**Hand-over after the visit to the building-services wholesaler**

They want a stainless steel centrifugal pump with its own electric motor. It will lift and boost clean water in houses, small farms and workshops. They expect to sell 20,000 a year and want a works cost of no more than 120 euros.

**Duty**
- 100 l/min at a total head of at least 25 m, running continuously in a room at 40 °C.
- With several taps open it may pass 140 l/min, and the motor must stand that.
- Water up to 80 °C. It must not come out rusty after standing.
- Wells up to 6 m below the pump. The installer fits a foot valve and fills the pump by hand.
- Their systems have relief valves set at 8 bar, so the pump must hold 8 bar.

**What it must fit**
- Suction pipe G1 1/4, horizontal, 120 mm above the floor. Delivery pipe G1, going straight up.
- Two M10 floor bolts, 180 mm apart across the pump.
- A recess 360 mm long, 270 mm wide and 275 mm high.
- Three-phase supply, 50 Hz: 400 V on most sites, 230 V on some. The installer brings a four-core rubber cable, 10.5 mm across with 1.5 mm² cores.

**Use and care**
- One person carries it down cellar stairs: 15 kg at most.
- It stands where water splashes, so IP44 once the cable is in. No finger may reach a moving part.
- It must be possible to drain it before frost.
- A fitter must be able to change the shaft's seal on site with hand tools while the motor stays bolted to the floor.

---

## What the brief loads

The relief setting sizes the wet end. With the casing sealed at 204 mm diameter, 8 bar pushes it off with 32,700 mm² × 0.8 N/mm² = 26 kN.

The useful power at 100 l/min and 25 m is only 0.41 kW. The open-tap flow sets the motor: I estimate 1.1 kW at the shaft at 160 l/min, so 140 l/min should load the motor less; the power drawn has to be measured. At 2,800 rpm that is 1,100 / 293 = 3.8 Nm.

## Fitting 25 m of head into the recess

| Choice | Taken | Alternative | Why it loses |
|---|---|---|---|
| Speed | two-pole, 2,800 rpm, 164 mm impeller | four-pole | The same tip speed needs 328 mm. Even a tenth less speed needs 295, and the recess is 270 wide |
| Drive | impeller on the motor's shaft | own shaft and coupling | Two more bearings and a coupling add about 80 mm: 406 against 360 |
| Stages | one impeller | two of about 116 mm | Nine more impeller pieces and a second diffuser, against the cost aim |
| Casing | drawn sheet, 2 mm | stainless casting, 4 mm | About 84,000 mm² of wall weighs 1.3 kg in sheet and 2.7 kg cast, and a casting costs more to machine |
| Collecting the water | guide vanes in a round bowl | spiral casing | In sheet, a spiral needs two shaped halves and a long seam |

The tip speed is π × 0.164 × 2,800 / 60 = 24 m/s, so u²/g is 59 m. About 0.6 of that is usual at closed outlet, which gives 35 m. I estimate 29 m at 100 l/min.

## Slowing the water inside a round bowl

Six curved vanes stand between a disc and a shroud, all of 1 mm sheet. Tabs place the vanes for welding. Four guide vanes gather the flow in passages 12.5 mm wide that open from 3.5 to about 8.5 mm. The water then passes round the front plate's rim and up the outlet.

Leakage back to the inlet is held by a PTFE ring with 0.2 mm of radial gap on the impeller's neck. The ring floats 0.8 mm sideways, so it follows the neck even though the casing and shaft are not perfectly in line.

## Holding 8 bar with thin sheet

Hoop stress in the bowl is 0.8 × 99 / 2 = 40 MPa, and soft 304 yields at about 210. Five dents stiffen the dome; the bending there and at the outlet's flat has yet to be worked out.

The flange is the hard place. Eight M6 screws take 3.3 kN each, or 163 MPa on 20.1 mm². With only their heads on it, the flange's root beside each screw may reach about 520 MPa. At the usual test pressure of 1.5 × 8 = 12 bar it would see 780 MPa and could burst. An aluminium ring, 15 mm wide and 14 thick, therefore lies under the heads and spreads their pull. Along the wall that is 26,000 / (π × 206) = 40 N/mm, and 4 mm from the wall's middle it bends the root to 6 × 40 × 4 / 2² = 240 MPa. I estimate 40% more beside the screws: 340 MPa at 8 bar and 510 at 12. Soft 304 tears at about 520. The drawn steel is harder, but the margin relies on that and must be proved by a pressure test. A root left soft would already bend for good at 8 bar, so its hardness must be measured first; if it falls short, the casing needs thicker sheet.

A steel ring as stiff would be 10 mm thick and weigh twice as much. The ring goes over the bowl before the outlet socket is welded on, because it cannot pass the socket afterwards.

The back plate could not stand alone. A flat 2 mm disc of 98 mm radius would see about 0.75 × 0.8 × (98/2)² = 1,440 MPa. A ring and eight ribs on the bracket therefore back it.

The flange's radius is 122 mm and the axis is only 120 above the floor. The flange is cut flat 114 below the axis.

## Keeping water out of the motor

A graphite and ceramic seal runs on an 18 mm shaft. Any drips meet a rubber slinger and leave through a window in the bracket, ahead of a lip seal.

## Shaft and motor

Two 6204 bearings carry the shaft. Thrust toward the inlet is about 1,320 mm² of neck × 0.34 MPa = 450 N, plus 50 N from the seal's spring. The front bearing takes it against a shoulder in the bracket. A wave washer removes end play and adds another 120 N.

The shaft is 430 stainless because it also carries the rotor's flux, which 304 would not.

Six studs with links give star for 400 V and delta for 230 V. A fan drives air along the frame's fins. The stator's middle lies 192 mm behind the inlet face and the feet end at 134, so a prop supports the rear.

## Materials and processes at 20,000 a year

| Pieces | Material | Process and what it asks |
|---|---|---|
| Casing, back plate, shroud | 304 sheet, 2 / 2 / 1 mm | drawn, then pierced: one thickness, radii, no undercut |
| Disc, vanes, diffuser plates | 304 sheet, 1 and 1.5 mm | stamped: webs of 1.5 thicknesses |
| Sockets, plug bosses, hub | 304 | turned |
| Neck ring | PTFE | turned |
| Flange ring | aluminium 6082-T6 | sawn from tube, turned, milled, drilled |
| Shaft | 430 | turned, milled, ground |
| Bracket, frame, rear shield | aluminium A380 | pressure die cast: draft, stock only on mating faces |
| Stator and rotor cores | M400-50A, 0.5 mm | stamped and interlocked |
| Cage | aluminium A356 | gravity cast into the core: closed slots |
| Fan, cowl | PP | injection moulded |
| Lid; prop | PC-ABS V0; PA6-GF30 | injection moulded |
| Lead grommet | silicone | moulded |
| Slinger; gasket | NBR; foam | die cut |

The cost aim decides the sheet wet end and the die castings, which need cutting only at their mating faces and holes.

**Bought:** bearings, seals, O-ring, plugs, terminal board, lugs, gland, fasteners and dust caps.

## Order of assembly

1. Wind and varnish the stator, shrink the frame onto it, bring the leads up through the box's floor and press in their grommet.
2. Press the lip seal into the bracket. Fit the rotor with its bearings, then the frame and the rear shield. Tighten four tie bolts.
3. Fit the slinger, then the back plate with its seal seat and O-ring, then the turning half of the seal.
4. Fit the key, seal spring, welded impeller, nut and neck ring.
5. Fit the welded casing, which already carries its flange ring, with eight screws, then the plugs.
6. Fit the fan, cowl, prop, terminals, gland and lid. Test, then cap the ports.

## Check against the brief

| Target | Verdict |
|---|---|
| 25 m at 100 l/min | To be tested, and again with the smaller impeller that the weight calls for; estimate 29 m with the present one |
| 140 l/min without overload | To be tested; estimate 1.1 kW at 160 l/min |
| Continuous at 40 °C | To be tested by a heat run of the shortened motor |
| 80 °C, no rust | To be tested. The 430 shaft resists rust less well than the 304 parts; if it stains the water, a better magnetic grade such as 444 must replace it |
| 6 m suction lift | To be tested. The pump does not prime itself and must never run dry |
| 8 bar | To be tested at 12 bar; the flange's root is the weak spot, with an estimated 510 MPa at that pressure. At 8 bar its 340 MPa is above soft 304's yield: hardness to be shown, or thicker sheet |
| G1 1/4 at 120 mm, G1 upward | Met |
| M10 bolts, 180 apart | Met: slots 11 wide |
| 360 × 270 × 275 mm | Met: 326 × 244 × 246 with caps |
| 400 and 230 V, 10.5 mm cable | Met: links; gland for 7 to 12 mm |
| 15 kg | **Missed: 16.0 kg**, of which the flange's ring is 0.4, so 1.0 kg must go. Before release a smaller impeller must let the stator and rotor be shortened and the bowl, back plate and bracket be narrowed, with thinner diffuser plates besides; this takes most of the 4 m of spare head, which is an estimate and has to be measured first. The model still lacks all of these weight reductions |
| IP44 | To be tested |
| Finger guard | To be tested. Grille slots are 4 mm, the centre hole 7, the fins 8.5 apart at most. A finger in the bracket's 20 mm drain window meets a ring whose gap is 8 to 10 wide |
| Draining | To be tested by freezing. About 7 mm of water stays in the bowl below the drain's bore |
| Seal change, motor bolted down | Open: eight screws and one nut, but the pipes must come off and the casing must slide 93.5 − 41 = 53 mm forward. A recess closed at both ends leaves 360 − 325 = 35. The buyer has to say whether the inlet end is open; if not, the pump must become shorter |
| 120 euros | Not costed; sheet and die castings serve it, but pieces, tools and bought parts must be priced before release |

Two trade-offs remain. A356 conducts less well than pure aluminium, so slip is 6.7% and costs about 1,100 × 0.067 / 0.933 = 79 W in the rotor. The sheet casing must not carry the pipes, which need their own supports.

design.py (build123d, millimetres) builds the pieces and their assembly, and ends with product, the parts list, where each made piece names the folder of its shop programs. Its other words: bodies: what moves as one, the first standing still; joins: how the copies of a body hold; joints: a tree, each at 0 in the pose drawn; loose: taken away before the rest moves; order: each copy with the way it comes from, and how far; show: about six seconds of the product at work; in_place: wound, tied or threaded where it sits; yearly: how many are made in a year; spec: the ratings, loads, sizes and flows of such a product; harnesses: wires and cables with their ends, holds and runs, cut to length. Part 1 of 2:

FILE: design.py
"""Close-coupled centrifugal pump in pressed stainless steel: 1.1 kW, 400 V three-phase, 2,800 rpm; about 29 m of head at 100 l/min."""
from functools import cache
from math import cos, radians, sin, tan

from build123d import *


# Pieces on the shaft's axis have z along it and y up. A size ending in _X is a distance behind the inlet face.
AXIS = 120
STOCK = 0.5  # machining stock on the die castings
G_INLET, G_OUTLET, G_PITCH = 41.91, 33.25, 2.309  # ISO 228 G1 1/4 and G1
G_PLUG, PLUG_PITCH = 13.16, 1.337  # ISO 228 G1/4

# Casing
SHEET = 2  # the flange carries 26 kN at 8 bar
COLLAR_X, DOME_X, DOME_R, KNUCKLE_R, BOWL_R = 8, 10, 177, 15, 100
STEP_X, STEP_R, FLANGE_X, FLANGE_R, SKIRT_X, FLANGE_FLAT = 69, 104, 81, 122, 93.5, 114
DENTS, DENT_CIRCLE, DENT_R, DENT_X = 5, 101, 55, 20
OUTLET_X, OUTLET_SEAT, OUTLET_HUMP = 40, 96.5, 24
FILL_ANGLE, FILL_SEAT, FILL_HUMP = -30, 97.5, 13
DRAIN_DROP, DRAIN_X, DRAIN_R, PLUG_HOLE = 85, 32, 13, 17.5
SCREWS, SCREW_R, SCREW_HOLE = 8, 113, 6.6
FLANGE_RING_BORE, FLANGE_RING_T, SCREW_L = 214, 14, 30  # the ring bears on the flange right beside its root

# Sockets and plug bosses
INLET_D, INLET_BORE, INLET_THREAD = 49, 39, 23
INLET_SHOULDER, INLET_BODY, INLET_BODY_X, INLET_PILOT = 50, 54, 18, 52
OUTLET_D, OUTLET_BORE, OUTLET_THREAD, OUTLET_SPIGOT, OUTLET_L = 39.5, 30.5, 22, 34, 29
BOSS_D, BOSS_L, PLUG_L, PLUG_RING, PLUG_RING_BORE, PLUG_RING_D = 19, 9, 12, 1.5, 15.7, 18.7
CAP_DEPTH, CAP_WALL = 13, 0.9
OUTLET_TOP = AXIS + OUTLET_SEAT + OUTLET_L

# Impeller and diffuser; the shaft turns clockwise, seen from the fan
IMPELLER_X, IMPELLER_R, IMPELLER_T, EYE_WIDTH, TIP_WIDTH = 63.5, 82, 1, 8, 3  # 24 m/s at the tips
NECK_L, NECK_MOUTH, NECK_BORE, NECK_DEPTH = 19.5, 37.5, 43.2, 9
RING_BORE, RING_D, RING_L, RING_SEAT, RING_DEPTH = 41.4, 48, 6.5, 49.6, 6  # the ring floats on the neck with a gap of 0.2
VANES, VANE_R, VANE_CENTRE, VANE_FROM, VANE_SWEEP, VANE_TAIL = 6, 54, 33, 20, 113, 2  # they leave at 16 degrees: 1.1 kW at 160 l/min
TAB_L, TAB_SHARES = 4, (0.25, 0.75)  # tabs on both edges place each vane between its plates for welding
HUB_X, HUB_L, HUB_D, HUB_NOSE, HUB_BORE = 57, 14, 40, 23, 14  # the flange is as wide as the eye and takes the disc's thrust
KEY_X, KEY_W, KEY_L, KEY_SHAFT, KEY_HUB = 64.5, 5, 10, 3, 2.3  # DIN 6885
DIFFUSER_X, DIFFUSER_R, DIFFUSER_T, WEEP_D, COVER_BORE, COVER_PLAY = 50, 93.5, 1.5, 2.5, 167, 0.2
GUIDES, GUIDE_R, GUIDE_H, GUIDE_TAIL, GUIDE_FROM, THROAT = 4, 88, 12.5, 30, 130, 3.5
GUIDE_SHIFT, COVER_R, INLET_L = (THROAT + DIFFUSER_T) / 2, BOWL_R - SHEET - COVER_PLAY, DIFFUSER_X + DIFFUSER_T

# Back plate and mechanical seal
PLATE_X, PLATE_R, PLATE_T, SHOULDER_R, CONE_R, PLATE_HOLE = 67, 118.4, 2, 98.2, 70, 22
O_RING_X, O_RING_BORE, O_RING_CORD = 77.5, 190, 5.3  # stretched 3% and squeezed 27%, or 16% when driven against the flange
SEAL_D, SEAL_FACE_X, POCKET_D, POCKET_X = 18, 89, 33, 96  # the seat's diameter is that of EN 12756
SLINGER_X, SLINGER_D, SLINGER_BORE, SLINGER_T = 99.5, 32, 17.5, 2

# Bracket
BRACKET_X = FLANGE_X + SHEET + PLATE_T
RIM_Z, RIM_BACK, HUB_FRONT, HUB_BACK = 9, 13, 17.5, 43
PILOT_R, REGISTER_R = SHOULDER_R - PLATE_T - 0.2, FLANGE_R - SHEET - 0.3  # with play for the drawn plate and casing
FOOT_IN, FOOT_OUT, FOOT_BACK, FOOT_PITCH, FOOT_SLOT, FOOT_SLOT_Z = 67, 109, 49, 180, 11, 37

# Frame and terminal box
FRAME_X, FRAME_L, BARREL_R, SQUARE, SQUARE_R = 115, 132, 64, 104, 6
SIDE_FINS, FIN_PITCH, LOW_FINS, LOW_PITCH, FIN_REACH, FIN_OVERHANG, FIN_T = 10, 10.5, 11, 10, 70, 8, 2
ROD_R, ROD_L, ROD_THREAD, SPIGOT_L, SPIGOT_PLAY, SHIELD_PLAY = 64, 170, 22, 3.5, 0.02, 0.3  # the spigots fit H7/g6
REAR_BORE, CORES_MEET = 118.5, 97  # the bore steps down behind the stator and stops it
BOX_X, BOX_L, BOX_TOP, BOX_WALL, BOX_CORNER, LID_SCREW_Y = 190, 112, 89.5, 3, 4, 46
GLAND_X, GLAND_H, GLAND_SEAT = 220, 69, 30  # M20 x 1.5
BOARD_X, BOARD_H, BOARD_T, BOARD_FLOOR, STUD_PITCH = 184, 73, 10, 3, 18
LINK_W, LINK_T, LINK_HOLE = 8, 0.8, 4.3  # lugs and plain washers are as thick as a link
STUD_L, STUD_COLLAR, NUT_H = 15, 1.5, 3.2
EARTH_X, EARTH_Y = 230, -30  # the earth boss and the frame's joints stay free of paint
LOCK_X, LOCK_R, LOCK_L = 153, 58.5, 8  # a set screw guides the stator's notch on its way in, and locks it
LID_WALL, LID_LIP, LID_SHOULDER, LID_H, LID_BOSS, LID_HOLE = 2.5, 5.5, 17, 20.5, 15, 4.5
LID_RIBS, LID_RIB_X, LID_RIB_L, LID_RIB_W = (41, 44), 202, 74, 1.5
GASKET_T, GASKET_GAP = 2, 1.35  # closed-cell foam, squeezed a third when the lid meets its two bosses
TAG_X, TAG_L, TAG_W, TAG_T, TAG_PINS, TAG_HOLE, TAG_SEAT = 194, 44, 66, 0.5, 59, 2.2, LID_H - 0.7
PROP_X, PROP_H, PROP_W = 234, 43, 28
PROP_TOP, PROP_SCREW_X, PROP_SCREW_Y = 4, 225, 7

# Motor
STATOR_X, STACK_L, STATOR_D, STATOR_BORE, AIR_GAP = 147, 90, 120, 65, 0.3
SLOTS, SLOT_CENTRE, SLOT_R, SLOT_FLANK, LINER_T, LINER_CUFF, END_TURNS = 24, 44, 3.85, 9.9, 0.25, 3, 29.5
LINER_L, WEDGE_T, WEDGE_LAP = STACK_L + 2 * LINER_CUFF, 0.35, 3.2
BARS, BAR_CENTRE, BAR_R, BAR_FLANK, SKEW, END_RING = 18, 28.8, 2.9, 9.5, 20, 12
ROTOR_D, ROTOR_BORE, ROTOR_SEAT = STATOR_BORE - 2 * AIR_GAP, 25, 25.03
BEARING_BORE, BEARING_D, BEARING_W, FRONT_BEARING_X, REAR_BEARING_X = 20, 47, 14, 112, 253  # ISO 15, 6204
WAVE_H, WAVE_T = 1.2, 0.6  # the wave washer sets the two bearings against each other
LIP_D, LIP_W, LIP_STOP, FRONT_LIP_X, REAR_LIP_X = 30, 7, 25, 104, 269.5  # DIN 3760; each seal is pressed up to a rim
SHIELD_X = FRAME_X + FRAME_L
ARM_Z, ARM_T, SHIELD_DEPTH, SHIELD_BACK, SHIELD_HUB, SHIELD_NOSE = 9, 3, 22.5, 25.5, 5, 31

# Wiring. A size ending in _Y is a distance aside, one in _H a height above the axis.
PHASE_AMPS, DELTA_AMPS = 3.3, 5.7  # in each phase, and in the supply at 230 V
LEAD_X, LEAD_Y, LEAD_H, LEAD_PITCH = 142.5, 7, 51.5, 2.3  # two bundles of three leads rise from the front end turns
LEAD_WINDOW = 26, 9  # their lugs pass it before the grommet goes in
GROMMET_FLANGE, GROMMET_T, GROMMET_BARB, GROMMET_BORE, GROMMET_SLIT = (31, 10), 2, 0.8, 5, 1  # each bore grips a sleeve of 5.2
FORK_X, FORK_Y, LANE_Y, LANE_H = 147, 30, 34, 84  # the sleeves end at the forks, and the leads go on beside the board
CABLE_D, JACKET_IN, GRIP_Z, GRIP_L = 10.5, 14, 12, 12  # H07RN-F 4G1.5; its jacket's end and the gland's seal, from the gland's seat
CORE_LOOP_X, CORE_LOOP_Y, CORE_H = 218, -21, 94  # the supply's cores loop up behind the board and lie over the leads
EARTH_LOOP_X, EARTH_LOOP_Y = 235, 18  # the earth core's loop makes it the last to come taut
LUG_NECK, LUG_REACH, LUG_BARREL, LUG_CRIMP, LUG_SLEEVE = 7, 17, 3.3, 4.8, 4.3  # insulated ring terminal for M4
LUG_TURN = 20  # the two lugs on a stud are turned apart, each toward its wire
SLEEVE_L, LEAD_LENGTHS, CORE_LENGTHS, EARTH_L = 36, (16, 37, 55), (92, 73, 54), 115  # free lengths; L1 and L2 reach each other's stud

# Fan and cowl
FAN_X, FAN_R, FAN_HUB, FAN_BORE, FAN_LEAD, FAN_FLAT, BLADES = 281, 64, 14, 14, 2.5, 6, 10
COWL_X = SHIELD_X + ARM_Z
COWL_HALF, COWL_SIDE_R, COWL_CORNER, COWL_L, COWL_EDGE, COWL_WALL = 76.5, 200, 40, 69, 18, 2
GRILLE_ROWS, GRILLE_PITCH, GRILLE_SLOT, GRILLE_HALF, FLUTES, FLUTE_L = 15, 8, 4, 72, 7, 36
DRIVER_HOLE, GUARD_GAP = 7, 7  # in the grille's middle, and between shield and cowl where there are no fins
CATCH_ANGLE, CATCH_Z, CATCH_PLAY, BARB, WINDOW = 12.5, 7, 0.25, 1.7, (12, 2.5)
CATCHES = [(0, -CATCH_ANGLE), (180, CATCH_ANGLE)]  # side of the cowl, and angle along its arc
COWL_SEAT, COWL_SEAT_D, COWL_HOLE, COWL_TAP = 76, 9, 4.5, 10  # an M4 screw above and one below
STOPS, STOP_W = [(78, 76.5), (-56, 85)], 6  # angle and reach of each pair of arms

# Shaft: diameter and rear end of each step
NOSE_X, SHAFT_D = 41, 26
SHAFT_STEPS = [(10, HUB_X + 1), (HUB_BORE - 0.02, HUB_X + HUB_L), (SEAL_D, FRONT_BEARING_X - 1),
               (BEARING_BORE + 0.01, FRONT_BEARING_X + BEARING_W), (SHAFT_D, REAR_BEARING_X),
               (BEARING_BORE + 0.01, REAR_BEARING_X + BEARING_W + 1), (SEAL_D, FAN_X), (FAN_BORE, FAN_X + FAN_HUB + 4)]
SHAFT_GROOVES = [(7.7, HUB_X - 2, 3), (13.4, FAN_X + FAN_HUB, 1.1)]  # diameter, place, width: thread relief and DIN 471 groove
DRIVER_SLOT, DRIVER_DEPTH = 1.6, 2.5  # a screwdriver frees or holds the shaft through the grille
EDGE, CENTRE_HOLE = 0.5, 4.5  # chamfer on turned pieces; depth of the shaft's centres
SHAFT_LEAD, SEAT_LEAD = (0.8, 2.2), 1  # lead-ins: 20 degrees for seals and rotor, 30 degrees on the castings

ON_BASE = (Align.CENTER, Align.CENTER, Align.MIN)
FLIP = Rot(X=180)
SCREW_PLACES = PolarLocations(SCREW_R, SCREWS, 180 / SCREWS).locations
ROD_PLACES = PolarLocations(ROD_R, 4, 45).locations
STOP_PLACES = [Rot(Z=turn) * Pos(r) for a, r in STOPS for turn in (a, 180 - a)]
CATCH_PLACES = [Rot(Z=a) * Pos(COWL_HALF - COWL_SIDE_R) * Rot(Z=lean) * Pos(COWL_SIDE_R - COWL_WALL) for a, lean in CATCHES]
WINDOW_PLACES = [Pos(p.position.X, p.position.Y, CATCH_Z - CATCH_PLAY) * Rot(Z=a) for p, (a, _) in zip(CATCH_PLACES, CATCHES)]
COWL_SCREW_PLACES = [Rot(Z=a) * Location((0, COWL_SEAT, CATCH_Z), (-90, 0, 0)) for a in (0, 180)]
VANE_PLACES, GUIDE_PLACES = PolarLocations(0, VANES).locations, PolarLocations(0, GUIDES, GUIDE_FROM).locations
FIN_HEIGHTS = [(k - (SIDE_FINS - 1) / 2) * FIN_PITCH for k in range(SIDE_FINS)]
LID_TAPS = [(BOX_X, s * LID_SCREW_Y, BOX_TOP + GASKET_GAP) for s in (-1, 1)]  # M4: behind the inlet, aside, above the axis
BOARD_TAPS = [(BOARD_X + s * STUD_PITCH / 2, 0, BOARD_H) for s in (-1, 1)]
BOX_TAPS = [(y, h, x - FRAME_X) for x, y, h in (*LID_TAPS, *BOARD_TAPS, (EARTH_X, EARTH_Y, BOARD_H), (LOCK_X, 0, LOCK_R + LOCK_L))]
BOX_TAP_DEPTH, BOX_DRILL_DEPTH = 8.5, 10.5


def station(x):
    """The place of a piece on the axis, x behind the inlet face."""
    return Pos(x, 0, AXIS) * Plane.YZ.location


def radial(angle, r):
    """A place on the casing's rim that looks outward, angle from the top."""
    return Rot(Z=angle) * Location((0, r, OUTLET_X), (-90, 0, 0))


OUTLET_PLACE = radial(0, OUTLET_SEAT)
PLUG_PLACES = [radial(FILL_ANGLE, FILL_SEAT), Pos(0, -DRAIN_DROP, DRAIN_X) * FLIP]


def turned(*corners, inset=0):
    """A solid of revolution through corners (r, z) or (r, z, radius), made smaller all round by inset."""
    with BuildPart() as body:
        with BuildSketch(Plane.XZ) as section:
            Polygon(*[c[:2] for c in corners], align=None)
            for r, z, radius in (c for c in corners if len(c) == 3):
                fillet(section.vertices().sort_by_distance((r, z))[0], radius)
            if inset:
                offset(amount=-inset, kind=Kind.INTERSECTION)
            split(bisect_by=Plane.YZ)
        revolve(axis=Axis.Z)
    return body.part


def ring(bore, outside, length, z=0):
    return turned((bore / 2, z), (outside / 2, z), (outside / 2, z + length), (bore / 2, z + length))


# ---------------------------------------------------------------- wet end

@cache
def casing_form(inset):
    """The room inside the casing's outer skin (inset 0) or inner skin (inset SHEET)."""
    humps = ((0, OUTLET_HUMP, OUTLET_SEAT, 6), (FILL_ANGLE, FILL_HUMP, FILL_SEAT, 4))
    with BuildPart() as form:
        with Locations((0, 0, DOME_X + DOME_R)):
            Sphere(DOME_R - inset)
        Cylinder(BOWL_R - inset, 160, mode=Mode.INTERSECT)
        fillet(form.edges().filter_by(lambda e: e.is_closed and e.length > BOWL_R).sort_by(Axis.Z)[0], KNUCKLE_R - inset)
        with PolarLocations(DENT_CIRCLE, DENTS, 150, 300):  # a star of dents stiffens the dome
            add(turned((-5, DOME_X), (DENT_R + 6, DOME_X), (DENT_R, DENT_X, 2), (-5, DENT_X), inset=-inset), mode=Mode.SUBTRACT)
        for angle, r, _, blend in humps:
            with Locations(radial(angle, 80)):
                Cylinder(r - inset, 100, rotation=(0, 0, -90))
            fillet(form.edges(Select.NEW), blend + inset)
        for angle, _, seat, _ in humps:
            flat = Plane(radial(angle, seat - inset))
            split(bisect_by=flat, keep=Keep.BOTTOM)
            fillet(form.faces().filter_by(flat).sort_by(SortBy.AREA)[-1].edges().sort_by(Axis.Z)[:-1], 3 - inset)
        with Locations((0, -DRAIN_DROP, DRAIN_X)):  # drain seat, half raised and half sunk
            add(turned((-5, 0), (DRAIN_R, 0, 3), (DRAIN_R + 1, 29), (-5, 29), inset=inset))
            add(turned((-5, -11), (DRAIN_R + 5, -11), (DRAIN_R, 0, 1.5), (-5, 0), inset=-inset), mode=Mode.SUBTRACT)
        collar = INLET_D / 2 + SHEET
        add(turned((-5, COLLAR_X), (collar + 1, COLLAR_X, 2.5), (collar + 1, 12.2, 1.5), (34.5, 12.2, 2.5), (38, 18), (-5, 18), inset=inset))
        add(turned((-5, STEP_X - 7), (BOWL_R - 7, STEP_X - 7), (BOWL_R, STEP_X - 4, 3), (BOWL_R, STEP_X, 2), (STEP_R, STEP_X + 3, 4),
                   (STEP_R, FLANGE_X, 3), (FLANGE_R, FLANGE_X, 3.5), (FLANGE_R, SKIRT_X + 20), (-5, SKIRT_X + 20), inset=inset))
    return form.part


def make_casing():
    with BuildPart() as casing:
        add(casing_form(0))
        add(casing_form(SHEET), mode=Mode.SUBTRACT)
        split(bisect_by=Plane.XY.offset(SKIRT_X), keep=Keep.BOTTOM)
        split(bisect_by=Plane.XZ.offset(FLANGE_FLAT), keep=Keep.BOTTOM)
        Cylinder(INLET_D / 2, DENT_X, align=ON_BASE, mode=Mode.SUBTRACT)
        for places, d in (([OUTLET_PLACE], OUTLET_SPIGOT), (PLUG_PLACES, PLUG_HOLE), ([Pos(Z=FLANGE_X) * p for p in SCREW_PLACES], SCREW_HOLE)):
            with Locations(*places):
                Cylinder(d / 2, 4 * SHEET, mode=Mode.SUBTRACT)
    return casing.part


def make_flange_ring():
    """It lies under the casing screws' heads and spreads their pull along the flange."""
    bore = FLANGE_RING_BORE / 2
    with BuildPart() as band:
        add(turned((bore, 0), (FLANGE_R - EDGE, 0), (FLANGE_R, EDGE), (FLANGE_R, FLANGE_RING_T), (bore, FLANGE_RING_T)))
        split(bisect_by=Plane.XZ.offset(FLANGE_FLAT), keep=Keep.BOTTOM)
        with Locations(*SCREW_PLACES):
            Hole(SCREW_HOLE / 2)
    return band.part


def port(d, depth):
    """A pipe thread from z = 0, with a countersunk mouth."""
    return turned((0, 0), (d / 2 + EDGE / 2, 0), (d / 2, EDGE / 2), (d / 2, depth), (0, depth))


def make_inlet_socket():
    """One shoulder seats inside the casing's collar, the other carries the diffuser."""
    r, seat, body, pilot = INLET_D / 2 - 0.05, COLLAR_X + SHEET, INLET_BODY / 2, INLET_PILOT / 2 - 0.05
    with BuildPart() as socket:
        add(turned((INLET_BORE / 2, 0), (r - EDGE, 0), (r, EDGE), (r, seat), (INLET_SHOULDER / 2, seat), (body, INLET_BODY_X), (body, DIFFUSER_X),
                   (pilot, DIFFUSER_X), (pilot, INLET_L), (INLET_BORE / 2, INLET_L)))
        add(port(G_INLET, INLET_THREAD), mode=Mode.SUBTRACT)
        with Locations((0, 0, INLET_L)):
            CounterBoreHole(NECK_BORE / 2, RING_SEAT / 2, RING_DEPTH, NECK_DEPTH)
    return socket.part


def make_neck_ring():
    """The impeller keeps it in the socket and the pressure seats it; it lifts off once the casing is away."""
    with BuildPart() as neck_ring:
        add(ring(RING_BORE, RING_D, RING_L))
        chamfer(neck_ring.faces().sort_by(Axis.Z)[0].outer_wire().edges(), EDGE)
    return neck_ring.part


def make_outlet_socket():
    r, spigot = OUTLET_D / 2, OUTLET_SPIGOT / 2 - 0.1
    with BuildPart() as socket:
        add(turned((OUTLET_BORE / 2, -SHEET), (spigot, -SHEET), (spigot, 0), (r, 0), (r, OUTLET_L - EDGE), (r - EDGE, OUTLET_L), (OUTLET_BORE / 2, OUTLET_L)))
        add(Pos(Z=OUTLET_L) * FLIP * port(G_OUTLET, OUTLET_THREAD), mode=Mode.SUBTRACT)
    return socket.part


def make_plug_boss():
    """Its spigot fills the casing's hole and is the face for the plug's seal."""
    bore, spigot, top = G_PLUG / 2, PLUG_HOLE / 2 - 0.05, BOSS_L + SHEET
    return turned((bore, 0), (BOSS_D / 2, 0), (BOSS_D / 2, BOSS_L), (spigot, BOSS_L), (spigot, top), (bore, top))


def on_vane(share):
    """A place on the hollow side of an impeller vane, that share of the way along its arc."""
    return Pos(-VANE_CENTRE) * Rot(Z=VANE_FROM + share * VANE_SWEEP) * Pos(VANE_R)


def on_guide(share):
    """The same on a guide vane, whose arc ends one throat outside the next vane's nose."""
    return Pos(-GUIDE_SHIFT, -GUIDE_SHIFT) * Rot(Z=-share * 360 / GUIDES) * Pos(GUIDE_R)


def tab_slots(places, on_arc, t):
    """The slots that take the tabs of a set of vanes, t thick."""
    with BuildSketch() as slots:
        with Locations(*[p * on_arc(share) * Pos(t / 2) for p in places for share in TAB_SHARES]):
            SlotCenterToCenter(TAB_L - 0.4, 1.25 * t, rotation=90)
    return slots.sketch


def tab_outlines(vane, on_arc):
    """The lengths of a vane's edge at z = 0 that its tabs stand on."""
    with BuildSketch() as tabs:
        with Locations(*[on_arc(share) for share in TAB_SHARES]):
            Rectangle(TAB_L, TAB_L)
        add(vane.faces().filter_by(Plane.XY).filter_by_position(Axis.Z, -0.1, 0.1), mode=Mode.INTERSECT)
    return tabs.sketch


def make_guide_vane():
    """Its arc gathers a quarter of the flow; along its straight tail the passage widens from 3.5 to 8.5 and slows the water."""
    with BuildPart() as guide:
        with BuildSketch(Plane(on_guide(1) * Plane.XZ.location)):
            Rectangle(DIFFUSER_T, GUIDE_H, align=Align.MIN)
        revolve(axis=Axis((-GUIDE_SHIFT, -GUIDE_SHIFT, 0), (0, 0, 1)), revolution_arc=360 / GUIDES)
        for place, length in ((on_guide(0), VANE_TAIL), (on_guide(1) * Pos(0, -GUIDE_TAIL), GUIDE_TAIL)):
            with Locations(place):
                Box(DIFFUSER_T, length, GUIDE_H, align=Align.MIN)
        with BuildSketch(Plane.XY.offset(-DIFFUSER_T)):
            add(tab_outlines(guide.part, on_guide))
        extrude(amount=GUIDE_H + 2 * DIFFUSER_T)
    return guide.part


def make_diffuser():
    """The front wall of the guide vanes' passages; the water leaves round its rim, between the four lobes."""
    with BuildPart() as diffuser:
        with BuildSketch():
            Circle(DIFFUSER_R)
            with Locations(*GUIDE_PLACES):
                Rectangle(DIFFUSER_R, GUIDE_SHIFT + GUIDE_TAIL, align=(Align.MIN, Align.MAX))
            Circle(COVER_R, mode=Mode.INTERSECT)
            Circle(INLET_PILOT / 2, mode=Mode.SUBTRACT)
            add(tab_slots(GUIDE_PLACES, on_guide, DIFFUSER_T), mode=Mode.SUBTRACT)
            with PolarLocations(GUIDE_R - GUIDE_SHIFT, 2, 90):  # vent and drain the impeller's chamber
                Circle(WEEP_D / 2, mode=Mode.SUBTRACT)
        extrude(amount=DIFFUSER_T)
    return diffuser.part


def make_diffuser_cover():
    """The rear wall of the passages; the impeller passes through it."""
    with BuildPart() as cover:
        with BuildSketch():
            Circle(COVER_R)
            Circle(COVER_BORE / 2, mode=Mode.SUBTRACT)
            add(tab_slots(GUIDE_PLACES, on_guide, DIFFUSER_T), mode=Mode.SUBTRACT)
            for angle, seat in ((0, OUTLET_SEAT), (FILL_ANGLE, FILL_SEAT)):  # follows the bowl's two flats
                with PolarLocations(seat - SHEET - COVER_PLAY, 1, 90 + angle):
                    Rectangle(10, 60, align=(Align.MIN, Align.CENTER), mode=Mode.SUBTRACT)
        extrude(amount=DIFFUSER_T)
    return cover.part


def shroud_form(inset):
    """The room inside the shroud's outer or inner skin; z = 0 is the face of the impeller disc."""
    neck, t = INLET_BORE / 2 + IMPELLER_T, IMPELLER_T
    return turned((-5, -NECK_L), (neck, -NECK_L, 1.5), (neck, -passage(neck) - t, 2.5), (110, -passage(110) - t), (110, 20), (-5, 20), inset=inset)


def passage(r):
    """Width of the impeller's passage at radius r."""
    return TIP_WIDTH + (EYE_WIDTH - TIP_WIDTH) * (IMPELLER_R - r) / (IMPELLER_R - INLET_BORE / 2)


def make_shroud():
    with BuildPart() as shroud:
        add(shroud_form(0))
        add(shroud_form(IMPELLER_T), mode=Mode.SUBTRACT)
        add(ring(NECK_MOUTH, 2 * IMPELLER_R, 30, -30), mode=Mode.INTERSECT)
        extrude(tab_slots(VANE_PLACES, on_vane, IMPELLER_T), -NECK_L, mode=Mode.SUBTRACT)
    return shroud.part


def make_impeller_disc():
    with BuildPart() as disc:
        add(ring(HUB_NOSE, 2 * IMPELLER_R, IMPELLER_T))
        extrude(tab_slots(VANE_PLACES, on_vane, IMPELLER_T), IMPELLER_T, mode=Mode.SUBTRACT)
    return disc.part


def make_vane():
    with BuildPart() as vane:
        with BuildSketch(Plane(on_vane(0) * Plane.XZ.location)):
            Rectangle(IMPELLER_T, EYE_WIDTH, align=(Align.MIN, Align.MAX))
        revolve(axis=Axis((-VANE_CENTRE, 0, 0), (0, 0, 1)), revolution_arc=VANE_SWEEP)
        with Locations(on_vane(0) * Pos(0, -VANE_TAIL), on_vane(1)):  # straight ends
            Box(IMPELLER_T, VANE_TAIL, EYE_WIDTH, align=(Align.MIN, Align.MIN, Align.MAX))
        add(turned((0, -passage(0)), (IMPELLER_R, -TIP_WIDTH), (IMPELLER_R, 1), (0, 1)), mode=Mode.INTERSECT)
        for tab in tab_outlines(vane.part, on_vane).faces():
            extrude(Pos(Z=IMPELLER_T) * tab, -passage(tab.center().length) - 2 * IMPELLER_T)
    return vane.part


def make_hub():
    nose, seat = HUB_NOSE / 2 - 0.03, IMPELLER_X + IMPELLER_T - HUB_X
    with BuildPart() as hub:
        add(turned((HUB_BORE / 2, 0), (nose - 1, 0), (nose, 1), (nose, seat), (HUB_D / 2, seat), (HUB_D / 2, HUB_L), (HUB_BORE / 2, HUB_L)))
        Box(HUB_BORE / 2 + KEY_HUB, KEY_W, HUB_L, align=(Align.MIN, Align.CENTER, Align.MIN), mode=Mode.SUBTRACT)
    return hub.part


def back_plate_form(inset):
    """The room behind the back plate's wet or dry skin; z = 0 is the bracket's face."""
    front, floor, mouth = PLATE_X - BRACKET_X, POCKET_X - BRACKET_X, SEAL_FACE_X - BRACKET_X - 2
    return turned((-5, floor), (POCKET_D / 2, floor, 1.5), (POCKET_D / 2, mouth, 4), (CONE_R, front, 20), (SHOULDER_R, front, 5),
                  (SHOULDER_R, -PLATE_T, 2), (160, -PLATE_T), (160, 40), (-5, 40), inset=inset)


def make_back_plate():
    with BuildPart() as plate:
        add(back_plate_form(0))
        add(back_plate_form(PLATE_T), mode=Mode.SUBTRACT)
        add(ring(PLATE_HOLE, 2 * PLATE_R, 60, -30), mode=Mode.INTERSECT)
        split(bisect_by=Plane.XZ.offset(FLANGE_FLAT), keep=Keep.BOTTOM)
        with Locations(*SCREW_PLACES):
            Hole(SCREW_HOLE / 2)
    return plate.part


def make_slinger():
    return ring(SLINGER_BORE, SLINGER_D, SLINGER_T)


def shaft_outline():
    """(r, z) from the nose to the fan end, each step chamfered."""
    ends = [0] + [x - NOSE_X for _, x in SHAFT_STEPS]
    radii = [0] + [d / 2 for d, _ in SHAFT_STEPS] + [0]
    outline = []
    for z, a, b in zip(ends, radii, radii[1:]):
        rise, run = SHAFT_LEAD if 2 * max(a, b) in (SEAL_D, SHAFT_D) else (EDGE, EDGE)
        outline += [(a, z), (b - rise, z), (b, z + run)] if b > a else [(a, z - run), (a - rise, z), (b, z)]
    return outline


def make_shaft():
    tail = Pos(Z=SHAFT_STEPS[-1][1] - NOSE_X) * FLIP
    with BuildPart() as shaft:
        add(turned(*shaft_outline()))
        add(ring(ROTOR_SEAT, SHAFT_D + 1, STATOR_X + STACK_L - NOSE_X), mode=Mode.SUBTRACT)  # the rotor's seat ends at a shoulder
        with Locations(tail):
            Box(DRIVER_SLOT, SHAFT_D, DRIVER_DEPTH, align=ON_BASE, mode=Mode.SUBTRACT)
        with Locations(Pos(), tail):
            Cone(CENTRE_HOLE * tan(radians(30)), 0, CENTRE_HOLE, align=ON_BASE, mode=Mode.SUBTRACT)
        for d, x, width in SHAFT_GROOVES:
            add(ring(d, d + 4, width, x - NOSE_X), mode=Mode.SUBTRACT)
        with BuildSketch(Plane.YZ.offset(HUB_BORE / 2 - KEY_SHAFT)):
            with Locations((0, KEY_X - NOSE_X)):
                SlotOverall(KEY_L, KEY_W, rotation=90)
        extrude(amount=KEY_W, mode=Mode.SUBTRACT)
        with Locations((FAN_FLAT, 0, FAN_X - NOSE_X + 2)):  # the flat that drives the fan
            Box(5, FAN_BORE, 30, align=(Align.MIN, Align.CENTER, Align.MIN), mode=Mode.SUBTRACT)
    return shaft.part


# ---------------------------------------------------------------- die castings

SEAT_Z, FRONT_BEARING_Z, FRONT_LIP_Z = FRAME_X - BRACKET_X, FRONT_BEARING_X - BRACKET_X, FRONT_LIP_X - BRACKET_X
STATOR_STOP = STATOR_X + STACK_L - FRAME_X
BRACKET_FRONT = [(LIP_STOP / 2 + 0.2, HUB_FRONT), (19, HUB_FRONT), (19.3, 23, 1.5), (28, 23), (52, 26), (71, 26, 2), (92.5, 1.5, 2), (93.2, -8),
                 (PILOT_R + 0.3, -8), (PILOT_R + 0.6, -STOCK, 0.8), (REGISTER_R + 0.3, -STOCK), (REGISTER_R + 0.6, RIM_Z, 0.8), (FLANGE_R, RIM_Z)]
BRACKET_BACK = [(FLANGE_R - 0.2, RIM_BACK, 1), (117, RIM_BACK), (116.5, 5), (115.5, 4), (96, 4, 2), (73, SEAT_Z + STOCK), (60.5, SEAT_Z + STOCK, 0.8),
                (60.3, SEAT_Z + SPIGOT_L), (57.2, SEAT_Z + SPIGOT_L), (57, 29.5, 1), (52, 29.5), (28.7, 26.8, 1.5), (28, HUB_BACK), (23.2, HUB_BACK),
                (22.6, FRONT_BEARING_Z + STOCK, 0.8), (14.7, FRONT_BEARING_Z + STOCK), (14.2, FRONT_LIP_Z + STOCK, 0.8), (LIP_STOP / 2, FRONT_LIP_Z + STOCK)]
SHIELD_FLOOR, SHIELD_LIP_Z = REAR_BEARING_X + BEARING_W + WAVE_H - SHIELD_X, REAR_LIP_X + LIP_W - SHIELD_X
# The frame's bore at each end, and the heights of the hub's mouth, the bearing's floor and the seal's floor over the face that meets the frame
BRACKET_SEATS = STATOR_D, HUB_BACK - SEAT_Z, FRONT_BEARING_Z - SEAT_Z, FRONT_LIP_Z - SEAT_Z
SHIELD_SEATS = REAR_BORE, -SHIELD_HUB, -SHIELD_FLOOR, -SHIELD_LIP_Z
LEAD_RISE = SEAT_LEAD * tan(radians(30))


def seats(bore, mouth, floor, lip):
    """What is cut from bracket or shield: spigot, H7 bearing seat and seal bore, each with its lead-in."""
    spigot = (bore - SPIGOT_PLAY) / 2
    cuts = [turned((spigot, 0), (80, 0), (80, SPIGOT_L + SEAT_LEAD / 2), (spigot - LEAD_RISE, SPIGOT_L + SEAT_LEAD / 2), (spigot, SPIGOT_L - SEAT_LEAD / 2))]
    for r, top, bottom in ((BEARING_D / 2, mouth, floor), (LIP_D / 2, floor, lip)):
        cuts.append(turned((0, bottom), (r, bottom), (r, top - SEAT_LEAD), (r + LEAD_RISE, top), (0, top)))
    return cuts


def foot():
    with BuildPart() as leg:
        with BuildSketch(Plane.XY.offset(RIM_Z)):  # sole and two gussets
            Polygon((FOOT_IN, -AXIS - 1.2), (FOOT_OUT, -AXIS - 1.2), (FOOT_OUT, -47), (FOOT_OUT - 3.5, -47), (FOOT_OUT - 3.5, 6 - AXIS),
                    (FOOT_IN + 3.5, 6 - AXIS), (FOOT_IN + 3.5, -97), (FOOT_IN, -97), align=None)
        extrude(amount=FOOT_BACK - RIM_Z, taper=1)
        with BuildSketch(Plane.ZY):
            Polygon((19, -42), (42, 8 - AXIS), (FOOT_BACK + 1, 7.5 - AXIS), (FOOT_BACK + 1, -42), align=None)
        extrude(amount=FLANGE_R, both=True, mode=Mode.SUBTRACT)
        with BuildSketch(Plane.XZ) as slot:  # for an M10 holding-down bolt
            with Locations((FOOT_PITCH / 2, FOOT_SLOT_Z - FOOT_SLOT / 2)):
                Polygon((-FOOT_SLOT / 2, 0), (FOOT_SLOT / 2, 0), (FOOT_SLOT / 2 + 0.3, 20), (-FOOT_SLOT / 2 - 0.3, 20), align=None)
            fillet(slot.vertices().group_by(Axis.Y)[0], FOOT_SLOT / 2)
        extrude(amount=2 * AXIS, mode=Mode.SUBTRACT)
        with BuildSketch(Plane.XY.offset(RIM_Z)):  # front wall
            Polygon((FOOT_IN + 1, -AXIS), (FOOT_OUT - 1, -AXIS), (FOOT_OUT - 1, -48), (56, -101), (FOOT_IN + 1, 2 - AXIS), align=None)
            Circle(FLANGE_R - 3, mode=Mode.SUBTRACT)
        extrude(amount=3.5, taper=2)
    return leg.part


def bracket_window():
    """A leaking seal drains through this hole, which cuts through the foot of the pilot."""
    with BuildPart() as window:
        with BuildSketch(Plane.XY.offset(-10)):
            with Locations((0, -90)):
                RectangleRounded(20, 20, 3)
        extrude(amount=40, taper=2)
    return window.part


@cache
def bracket_casting():
    with BuildPart() as rib:  # backs the plate against the pressure
        with BuildSketch(Plane.XY.offset(SEAT_Z)):
            with Locations((57, 0)):
                Rectangle(76, 3.6)
        extrude(amount=-48, taper=1)
        crest = PLATE_X + PLATE_T + 0.3 - BRACKET_X
        with BuildSketch(Plane.XZ):
            Polygon((23, 24), (24.5, 1.7), (CONE_R + 1, crest), (92, crest), (96, 1), (72, 28), (52, 28), align=None)
        extrude(amount=3, both=True, mode=Mode.INTERSECT)
    with BuildPart() as backing:  # the plate comes to rest on this ring after 0.2; its gap lets leaks drain
        add(turned((67.9, -14.8), (70.1, -15.4), (70.9, 28), (67.1, 28)))
        with BuildSketch(Plane.XY.offset(29)):
            with Locations((0, -CONE_R)):
                Rectangle(8, 12)
        extrude(amount=-48, taper=-1.5, mode=Mode.SUBTRACT)
    with BuildPart() as gussets:  # carry a casing screw's 3.3 kN at 8 bar
        with BuildSketch(Plane.XY.offset(3)):
            with Locations((96, -5.5), (96, 5.5)):
                Rectangle(50, 4.2)
        extrude(amount=24, taper=1.5)
        with BuildSketch(Plane.XZ):
            Polygon((75, 26), (95, 3), (118, 3), (118, 10), (85, 26), align=None)
        extrude(amount=10, both=True, mode=Mode.INTERSECT)
    with BuildPart() as casting:
        add(turned(*BRACKET_FRONT, *BRACKET_BACK))
        with BuildSketch(Plane.XY.offset(3)):  # the rim follows the flange's flat
            with Locations((0, 2 - FLANGE_FLAT)):
                Rectangle(80, 6)
        extrude(amount=RIM_BACK - 3, taper=2)
        with Locations(Location((0, -FLANGE_FLAT, 0), (2, 0, 0))):
            Box(110, 20, 60, align=(Align.CENTER, Align.MAX, Align.CENTER), mode=Mode.SUBTRACT)
        with PolarLocations(0, SCREWS, 180 / SCREWS):
            add(rib.part)
        fillet(casting.edges(Select.NEW), 1)
        with PolarLocations(0, SCREWS, 180 / SCREWS):
            add(gussets.part)
        add(backing.part)
        with Locations(*[p * Pos(Z=3) for p in SCREW_PLACES]):
            Cone(7, 6.5, RIM_BACK - 3, align=ON_BASE)
        with Locations(*[p * Pos(Z=HUB_FRONT) for p in ROD_PLACES]):
            Cone(5, 5.5, 9.5, align=ON_BASE)
        with Locations(*[p * Pos(Z=-1) for p in SCREW_PLACES]):  # cored leads for the drills
            Cone(2.35, 2, RIM_BACK + 1, align=ON_BASE, mode=Mode.SUBTRACT)
        with Locations(*[p * Pos(Z=HUB_FRONT) for p in ROD_PLACES]):
            Cone(1.9, 1.5, 11, align=ON_BASE, mode=Mode.SUBTRACT)
        add(bracket_window(), mode=Mode.SUBTRACT)
        add(foot())
        mirror(foot(), Plane.YZ)
    return casting.part


def make_bracket():
    with BuildPart() as bracket:
        add(bracket_casting())
        add(turned((PILOT_R, -20), (130, -20), (130, RIM_Z), (REGISTER_R, RIM_Z), (REGISTER_R, SEAT_LEAD), (REGISTER_R - LEAD_RISE, 0),
                   (PILOT_R, 0)), mode=Mode.SUBTRACT)
        with Locations((0, 0, SEAT_Z)):
            add(seats(*BRACKET_SEATS), mode=Mode.SUBTRACT)
        with Locations(*SCREW_PLACES):
            Hole(3, RIM_BACK)  # M6
        with Locations(*ROD_PLACES):
            Hole(2.5)  # M5
        split(bisect_by=Plane.XZ.offset(AXIS), keep=Keep.BOTTOM)
    return bracket.part


def fin_tip(aside):
    return FIN_REACH - aside ** 2 / 450


def fin_outline(aside):
    tip, root = fin_tip(aside), 45
    half = FIN_T / 2 + (tip - root) * tan(radians(1.5))
    return [(root, aside - half), (tip, aside - FIN_T / 2), (tip, aside + FIN_T / 2), (root, aside + half)]


def barrel(grow, z, length, taper=0):
    """The motor's body: round, with four corners that cover the tie rods."""
    with BuildPart() as body:
        with BuildSketch(Plane.XY.offset(z)):
            Circle(BARREL_R + grow)
        extrude(amount=length, taper=taper)
        with BuildSketch(Plane.XY.offset(z)):
            RectangleRounded(SQUARE + 2 * grow, SQUARE + 2 * grow, SQUARE_R + grow)
        extrude(amount=length, taper=taper)
    return body.part


BOX_RIM = Plane((0, BOX_TOP, BOX_X - FRAME_X), x_dir=(0, 0, 1), z_dir=(0, 1, 0))  # in the frame, with the product's axes
GLAND_PLACE = Location((0.3 - SQUARE / 2, GLAND_H, GLAND_X - FRAME_X), (0, -90, 0))
LEG_SEAT = Plane((0, PROP_H - AXIS, PROP_SCREW_X - FRAME_X), x_dir=(0, 0, 1), z_dir=(0, -1, 0))


def frame_core(bore, length):
    with BuildPart() as core:
        with BuildSketch(Plane.XY.offset(-STOCK)):
            Circle(bore / 2 - 0.3)
        extrude(amount=length + STOCK, taper=0.7)
        with BuildSketch(Plane.XY.offset(-STOCK)):
            with PolarLocations(ROD_R - 5, 4, 45):
                SlotCenterToCenter(10, 8.6)
        extrude(amount=length + STOCK, taper=0.7)
    return core.part


def frame_cores():
    """The bore and the tie rods' channels are cored from both ends."""
    return [frame_core(STATOR_D, CORES_MEET), Pos(Z=FRAME_L) * FLIP * frame_core(REAR_BORE, FRAME_L - CORES_MEET)]


def gland_core():
    return GLAND_PLACE * turned((0, -9), (8.3, -9), (9.8, 21), (0, 21))


def lead_window():
    """The way for the winding's leads through the box's floor."""
    with BuildPart() as window:
        with BuildSketch(Plane.XZ.offset(-BARREL_R - 1)):
            RectangleRounded(*LEAD_WINDOW, 3)
        extrude(amount=10, taper=3)
    return window.part


@cache
def frame_casting():
    end = FRAME_L + FIN_OVERHANG
    with BuildPart() as casting:
        with BuildSketch(Plane.XY.offset(-STOCK)) as fins:
            for h in FIN_HEIGHTS:
                Polygon(*fin_outline(h), align=None)
            mirror(about=Plane.YZ)
            for k in range(LOW_FINS):
                Polygon(*fin_outline((k - LOW_FINS // 2) * LOW_PITCH), align=None, rotation=-90)
        extrude(amount=end + STOCK)
        with BuildSketch(*[Plane((s * 50, FIN_HEIGHTS[0] + FIN_PITCH / 2, end - 3.6), (0, 1, 0), (s, 0, 0)) for s in (-1, 1)]):
            Rectangle(FIN_PITCH, 7)  # pads tie the lowest fins together, ahead of the cowl's catches
        extrude(amount=14.8, taper=1.5)
        add(barrel(-STOCK, FRAME_L + STOCK, 20, -2), mode=Mode.SUBTRACT)  # the fins overhang the rear shield
        with BuildSketch(BOX_RIM):  # terminal box
            RectangleRounded(BOX_L, SQUARE, BOX_CORNER)
        extrude(amount=FIN_HEIGHTS[-1] - BOX_TOP, taper=-1)
        with BuildSketch(BOX_RIM):
            RectangleRounded(BOX_L - 2 * BOX_WALL, SQUARE - 2 * BOX_WALL, 2.5)
        extrude(amount=SQUARE / 2 - BOX_TOP, taper=1, mode=Mode.SUBTRACT)
        fillet(casting.edges(Select.LAST).group_by(Axis.Y)[0], 1)
        with BuildSketch(BOX_RIM.offset(-6)):  # a thicker wall for the gland's thread
            with Locations((GLAND_X - BOX_X, 4.5 - SQUARE / 2)):
                RectangleRounded(26, 7, 1.5)
        extrude(amount=-34, taper=-1)
        for x, h, z in BOX_TAPS:
            with BuildSketch(Plane((x, h, z), z_dir=(0, 1, 0))):
                Circle(4)
            extrude(amount=51 - h, taper=-1)
        with BuildSketch(LEG_SEAT):  # two bosses and two rails seat the leg
            with GridLocations(0, 2 * PROP_SCREW_Y, 1, 2):
                Circle(4)
            with GridLocations(0, 2 * LOW_PITCH, 1, 2):
                Rectangle(19, 3, align=(Align.MIN, Align.CENTER))
        extrude(amount=-16, taper=-1.5)
        with BuildSketch(Plane.XY.offset(-STOCK)) as section:  # barrel, with a fillet at each fin's root
            Circle(BARREL_R)
            RectangleRounded(SQUARE, SQUARE, SQUARE_R)
            add(fins.sketch_local)
            fillet(section.vertices().filter_by(lambda v: abs(Vector(v).length - BARREL_R) < 0.001), 0.8)
        extrude(amount=FRAME_L + 2 * STOCK)
        add([*frame_cores(), gland_core(), Pos(Z=LEAD_X - FRAME_X) * lead_window()], mode=Mode.SUBTRACT)
    return casting.part


def make_frame():
    with BuildPart() as frame:
        add(frame_casting())
        split(bisect_by=Plane.XY)
        add(barrel(SHIELD_PLAY, FRAME_L, 20), mode=Mode.SUBTRACT)
        Hole(REAR_BORE / 2)
        add(turned((0, 0), (STATOR_D / 2 + EDGE, 0), (STATOR_D / 2, EDGE), (STATOR_D / 2, STATOR_STOP), (0, STATOR_STOP)), mode=Mode.SUBTRACT)
        with Locations(*[Location(at, (-90, 0, 0)) for at in BOX_TAPS], *[LEG_SEAT.location * Pos(0, s * PROP_SCREW_Y) for s in (-1, 1)]):
            Hole(3.3 / 2, BOX_DRILL_DEPTH)
            Hole(2, BOX_TAP_DEPTH)
        with Locations(GLAND_PLACE):
            Hole(10, 10)
            Cylinder(GLAND_SEAT / 2, 2, align=ON_BASE, mode=Mode.SUBTRACT)
    return frame.part


def cowl_arm(*upright):
    """An arm of the shield that turns back along the cowl's wall, which lies at x = 0."""
    with BuildPart() as arm:
        with BuildSketch(Plane.XZ):
            Polygon((-24, 0), *upright, (-24, ARM_T), align=None)
        extrude(amount=6, both=True)
        with BuildSketch():
            Rectangle(60, 11)
        extrude(amount=15, taper=2, mode=Mode.INTERSECT)
    return arm.part


@cache
def shield_casting():
    hook = cowl_arm((-0.8, 0), (-0.6, CATCH_Z), (BARB, CATCH_Z), (-1, CATCH_Z + 3), (-3, CATCH_Z + 3), (-3.8, ARM_T))  # its barb springs into a window of the cowl
    lug = cowl_arm((-0.1, 0), (-0.5, CATCH_Z + 4), (-1.5, CATCH_Z + 5.5), (-6, CATCH_Z + 5.5), (-6.6, ARM_T))  # takes a cowl screw
    with BuildPart() as casting:
        add(barrel(0, ARM_Z, ARM_T, 2))
        add(barrel(0, ARM_Z, -ARM_Z - STOCK, 1.5))
        for arm, places in ((hook, CATCH_PLACES), (lug, PolarLocations(COWL_HALF - COWL_WALL, 2, 90))):
            with Locations(*[Pos(Z=ARM_Z) * p for p in places]):
                add(arm)
        with BuildSketch(Plane.XY.offset(ARM_Z)):  # four arms centre and stop the cowl
            with Locations(*STOP_PLACES):
                Rectangle(26, STOP_W, align=(Align.MAX, Align.CENTER))
        extrude(amount=ARM_T, taper=2)
        with BuildSketch(Plane.XY.offset(ARM_Z)):  # webs keep a finger from the fan where no fins do
            add(cowl_outline(COWL_WALL + GUARD_GAP))
            Rectangle(2 * COWL_HALF, 2 * FIN_HEIGHTS[-1], mode=Mode.SUBTRACT)
            Rectangle((LOW_FINS - 1) * LOW_PITCH - FIN_T, COWL_HALF, align=(Align.CENTER, Align.MAX), mode=Mode.SUBTRACT)
        extrude(amount=ARM_T, taper=2)
        spigot = REAR_BORE / 2 + STOCK
        add(turned((0, -SPIGOT_L), (spigot - 0.2, -SPIGOT_L), (spigot, -STOCK, 0.8), (61.4, -STOCK), (60.5, SHIELD_BACK, 3), (19.3, SHIELD_BACK, 1),
                   (19, SHIELD_NOSE), (0, SHIELD_NOSE)))
        with Locations(*[p * Pos(Z=ARM_Z) for p in ROD_PLACES]):  # bosses, cored for the drill
            Cone(6.5, 6, SHIELD_BACK - ARM_Z, align=ON_BASE)
            add(turned((0, -ARM_Z - STOCK), (2.45, -ARM_Z - STOCK), (1.9, 0), (2.5, SHIELD_BACK - ARM_Z), (0, SHIELD_BACK - ARM_Z)), mode=Mode.SUBTRACT)
        add(turned((0, -4), (57.7, -4), (57, SHIELD_DEPTH, 1.5), (28.2, SHIELD_DEPTH, 1.5), (27.5, SHIELD_HUB), (23.2, SHIELD_HUB),
                   (22.6, SHIELD_FLOOR - STOCK, 0.8), (14.7, SHIELD_FLOOR - STOCK), (14.2, SHIELD_LIP_Z - STOCK, 0.8), (LIP_STOP / 2, SHIELD_LIP_Z - STOCK),
                   (LIP_STOP / 2 + 0.2, SHIELD_NOSE), (0, SHIELD_NOSE)), mode=Mode.SUBTRACT)  # room for the end turns, bearing and seal
    return casting.part


def make_rear_shield():
    with BuildPart() as shield:
        add(shield_casting())
        with Locations(FLIP):
            add(seats(*SHIELD_SEATS), mode=Mode.SUBTRACT)
        with Locations(*ROD_PLACES):
            Hole(2.75)
        with Locations(*[Pos(Z=ARM_Z) * p for p in COWL_SCREW_PLACES]):
            Hole(2, COWL_TAP)  # M4
    return shield.part


# ---------------------------------------------------------------- stator and rotor

def slot_outline(inset=0, flank=SLOT_FLANK, radius=SLOT_R, count=SLOTS):
    """A slot about the centre of its round end; the teeth between slots are parallel."""
    r, a = radius - inset, radians(180 / count)
    x, y = -r * sin(a), r * cos(a)
    mouth_x, mouth_y = x - flank * cos(a), y - flank * sin(a)
    with BuildSketch() as slot:
        with BuildLine():
            ThreePointArc((x, -y), (r, 0), (x, y))
            Polyline((x, y), (mouth_x, mouth_y), (mouth_x, -mouth_y), (x, -y))
        make_face()
    return slot.sketch


def make_stator_core():
    with BuildPart() as core:
        with BuildSketch():
            Circle(STATOR_D / 2 + 0.05)  # shrink fit
            Circle(STATOR_BORE / 2, mode=Mode.SUBTRACT)
            with PolarLocations(SLOT_CENTRE, SLOTS):
                add(slot_outline(), mode=Mode.SUBTRACT)
            with PolarLocations(STATOR_BORE / 2, SLOTS):
                Rectangle(5, 2.4, mode=Mode.SUBTRACT)
            with Locations((0, LOCK_R)):
                Rectangle(4.6, 3, align=(Align.CENTER, Align.MIN), mode=Mode.SUBTRACT)
        extrude(amount=STACK_L)
    return core.part


def make_slot_liner():
    with BuildPart() as liner:
        with BuildSketch():
            add(slot_outline())
            add(slot_outline(LINER_T, SLOT_FLANK + 1), mode=Mode.SUBTRACT)
        extrude(amount=LINER_L)
    return liner.part


def wedge_outline():
    mouth = slot_outline().bounding_box().min.X
    with BuildSketch() as wedge:
        add(slot_outline(LINER_T))
        fillet(wedge.vertices().group_by(Axis.X)[0], 2 * WEDGE_T)
        offset(amount=-WEDGE_T, mode=Mode.SUBTRACT)
        split(bisect_by=Plane.YZ.offset(mouth + WEDGE_LAP), keep=Keep.BOTTOM)
    return wedge.sketch


def make_slot_wedge():
    """A U of film that shuts the slot's mouth; its legs lap inside the liner's."""
    with BuildPart() as wedge:
        extrude(wedge_outline(), LINER_L)
    return wedge.part


def make_winding():
    """Three phases, 76 conductors of 0.8 in each slot; z = 0 is the middle of the stack."""
    root, end = STACK_L / 2 + LINER_CUFF + 0.5, STACK_L / 2 + END_TURNS
    with BuildSketch() as room:
        add(slot_outline(LINER_T + 0.02, SLOT_FLANK - LINER_T))
        add(wedge_outline(), mode=Mode.SUBTRACT)
    with BuildPart() as winding:
        add(turned((35, root), (54, root, 5), (54, end, 6), (33.5, end, 6)))
        mirror(about=Plane.XY)
        with BuildSketch():
            with PolarLocations(SLOT_CENTRE, SLOTS):
                add(room.faces().sort_by(SortBy.AREA)[-1])
        extrude(amount=root, both=True)
    return winding.part

def rotor_bars():
    """Skewed by one pitch, so that the rotor starts from any position."""
    section = Pos(BAR_CENTRE) * slot_outline(0, BAR_FLANK, BAR_R, BARS).face()
    bar = Solid.extrude_linear_with_rotation(section, (0, 0, 0), (0, 0, STACK_L), SKEW)
    return [p * bar for p in PolarLocations(0, BARS)]


def make_rotor_core():
    with BuildPart() as core:
        add(ring(ROTOR_BORE, ROTOR_D, STACK_L))
        add(rotor_bars(), mode=Mode.SUBTRACT)
    return core.part


def make_cage():
    with BuildPart() as cage:
        add(turned((14.7, -END_RING, 1), (31.8, -END_RING, 1), (31.8, 0), (14, 0)))
        mirror(about=Plane.XY.offset(STACK_L / 2))
        add(rotor_bars())
    return cage.part


# ---------------------------------------------------------------- mouldings and small stampings

def make_fan():
    with BuildPart() as fan:
        with BuildSketch(Plane.XY.offset(1)):
            with PolarLocations(FAN_R / 2 + 4, BLADES):
                Rectangle(FAN_R - 9, 1.8)
        extrude(amount=30, taper=0.6)
        add(turned((0, 10), (14, 10), (38, 34), (0, 34)), mode=Mode.SUBTRACT)
        add(turned((0, 0), (FAN_R, 0), (FAN_R - 0.1, 2.2), (10, 2.2, 1), (9.7, FAN_HUB), (0, FAN_HUB)))
        fillet(fan.edges().filter_by(GeomType.LINE).filter_by_position(Axis.Z, 2.1, 2.3).group_by(SortBy.LENGTH, tol_digits=1)[-1], 0.6)
        Hole(FAN_BORE / 2 + 0.1, FAN_LEAD)
        with BuildSketch():  # a tight D bore
            Circle(FAN_BORE / 2 - 0.04)
            split(bisect_by=Plane.YZ.offset(FAN_FLAT), keep=Keep.BOTTOM)
        extrude(amount=FAN_HUB, mode=Mode.SUBTRACT)
    return fan.part


def cowl_outline(inset):
    with BuildSketch() as outline:
        Circle(2 * COWL_HALF)
        for place in PolarLocations(COWL_SIDE_R - COWL_HALF, 4).local_locations:
            with Locations(place):
                Circle(COWL_SIDE_R - inset, mode=Mode.INTERSECT)
        fillet(outline.vertices(), COWL_CORNER - inset)
    return outline.sketch


def cowl_form(inset):
    with BuildPart() as form:
        extrude(cowl_outline(inset), COWL_L - inset, taper=2)
        fillet(form.edges().group_by(Axis.Z)[-1], COWL_EDGE - inset)
    return form.part


def make_cowl():
    with BuildPart() as cowl:
        with BuildSketch():  # low flutes carry the line of the fins on
            with Locations(*[(0, h) for h in FIN_HEIGHTS[-FLUTES:]]):
                Rectangle(3 * COWL_HALF, 4.8)
        extrude(amount=FLUTE_L, taper=1)
        extrude(cowl_outline(-0.7), FLUTE_L, taper=2.8, mode=Mode.INTERSECT)
        add(cowl_form(0))
        add(cowl_form(COWL_WALL), mode=Mode.SUBTRACT)
        with BuildSketch(Plane.XY.offset(COWL_L)):  # the grille runs round the rear edge
            for row in range(GRILLE_ROWS):
                h = (row - GRILLE_ROWS // 2) * GRILLE_PITCH
                reach = (GRILLE_HALF ** 3 - abs(h) ** 3) ** (1 / 3)
                with Locations((0, h)):
                    Rectangle(2 * reach, GRILLE_SLOT)
            with GridLocations(32, 0, 3, 1):
                Rectangle(3, 2 * COWL_HALF, mode=Mode.SUBTRACT)
            Rectangle(2 * DRIVER_HOLE, GRILLE_PITCH, mode=Mode.SUBTRACT)
            Circle(DRIVER_HOLE / 2)
        extrude(amount=-COWL_EDGE, taper=2, mode=Mode.SUBTRACT)
        with Locations(*WINDOW_PLACES):
            Box(12, *WINDOW, align=ON_BASE, mode=Mode.SUBTRACT)
        with Locations(*COWL_SCREW_PLACES):
            Hole(COWL_HOLE / 2, 2 * COWL_WALL)
            Cylinder(COWL_SEAT_D / 2, 1, align=ON_BASE, mode=Mode.SUBTRACT)
        with BuildSketch():  # notches for the shield's arms
            with Locations(*STOP_PLACES):
                Rectangle(16, STOP_W + 0.4)
        extrude(amount=ARM_T, taper=2, mode=Mode.SUBTRACT)
    return cowl.part


def lid_tier(length, width, height, nose, crest, inset):
    """One step of the lid: flat behind x = crest, curving down to the height nose in front."""
    with BuildPart() as tier:
        with BuildSketch():
            Rectangle(length - 2 * inset, width - 2 * inset)
        extrude(amount=height + 1, taper=1.5)
        with BuildSketch(Plane.XZ):
            with BuildLine():
                Polyline((-length / 2, nose), (-length / 2, -5), (length, -5), (length, height), (crest, height))
                TangentArc((crest, height), (-length / 2, nose), tangent=(-1, 0))
            make_face()
            if inset:
                offset(amount=-inset, kind=Kind.INTERSECTION)
        extrude(amount=width, both=True, mode=Mode.INTERSECT)
        fillet(tier.edges().filter_by(lambda e: e.center().Z > 0.1), 3 - inset)
    return tier.part
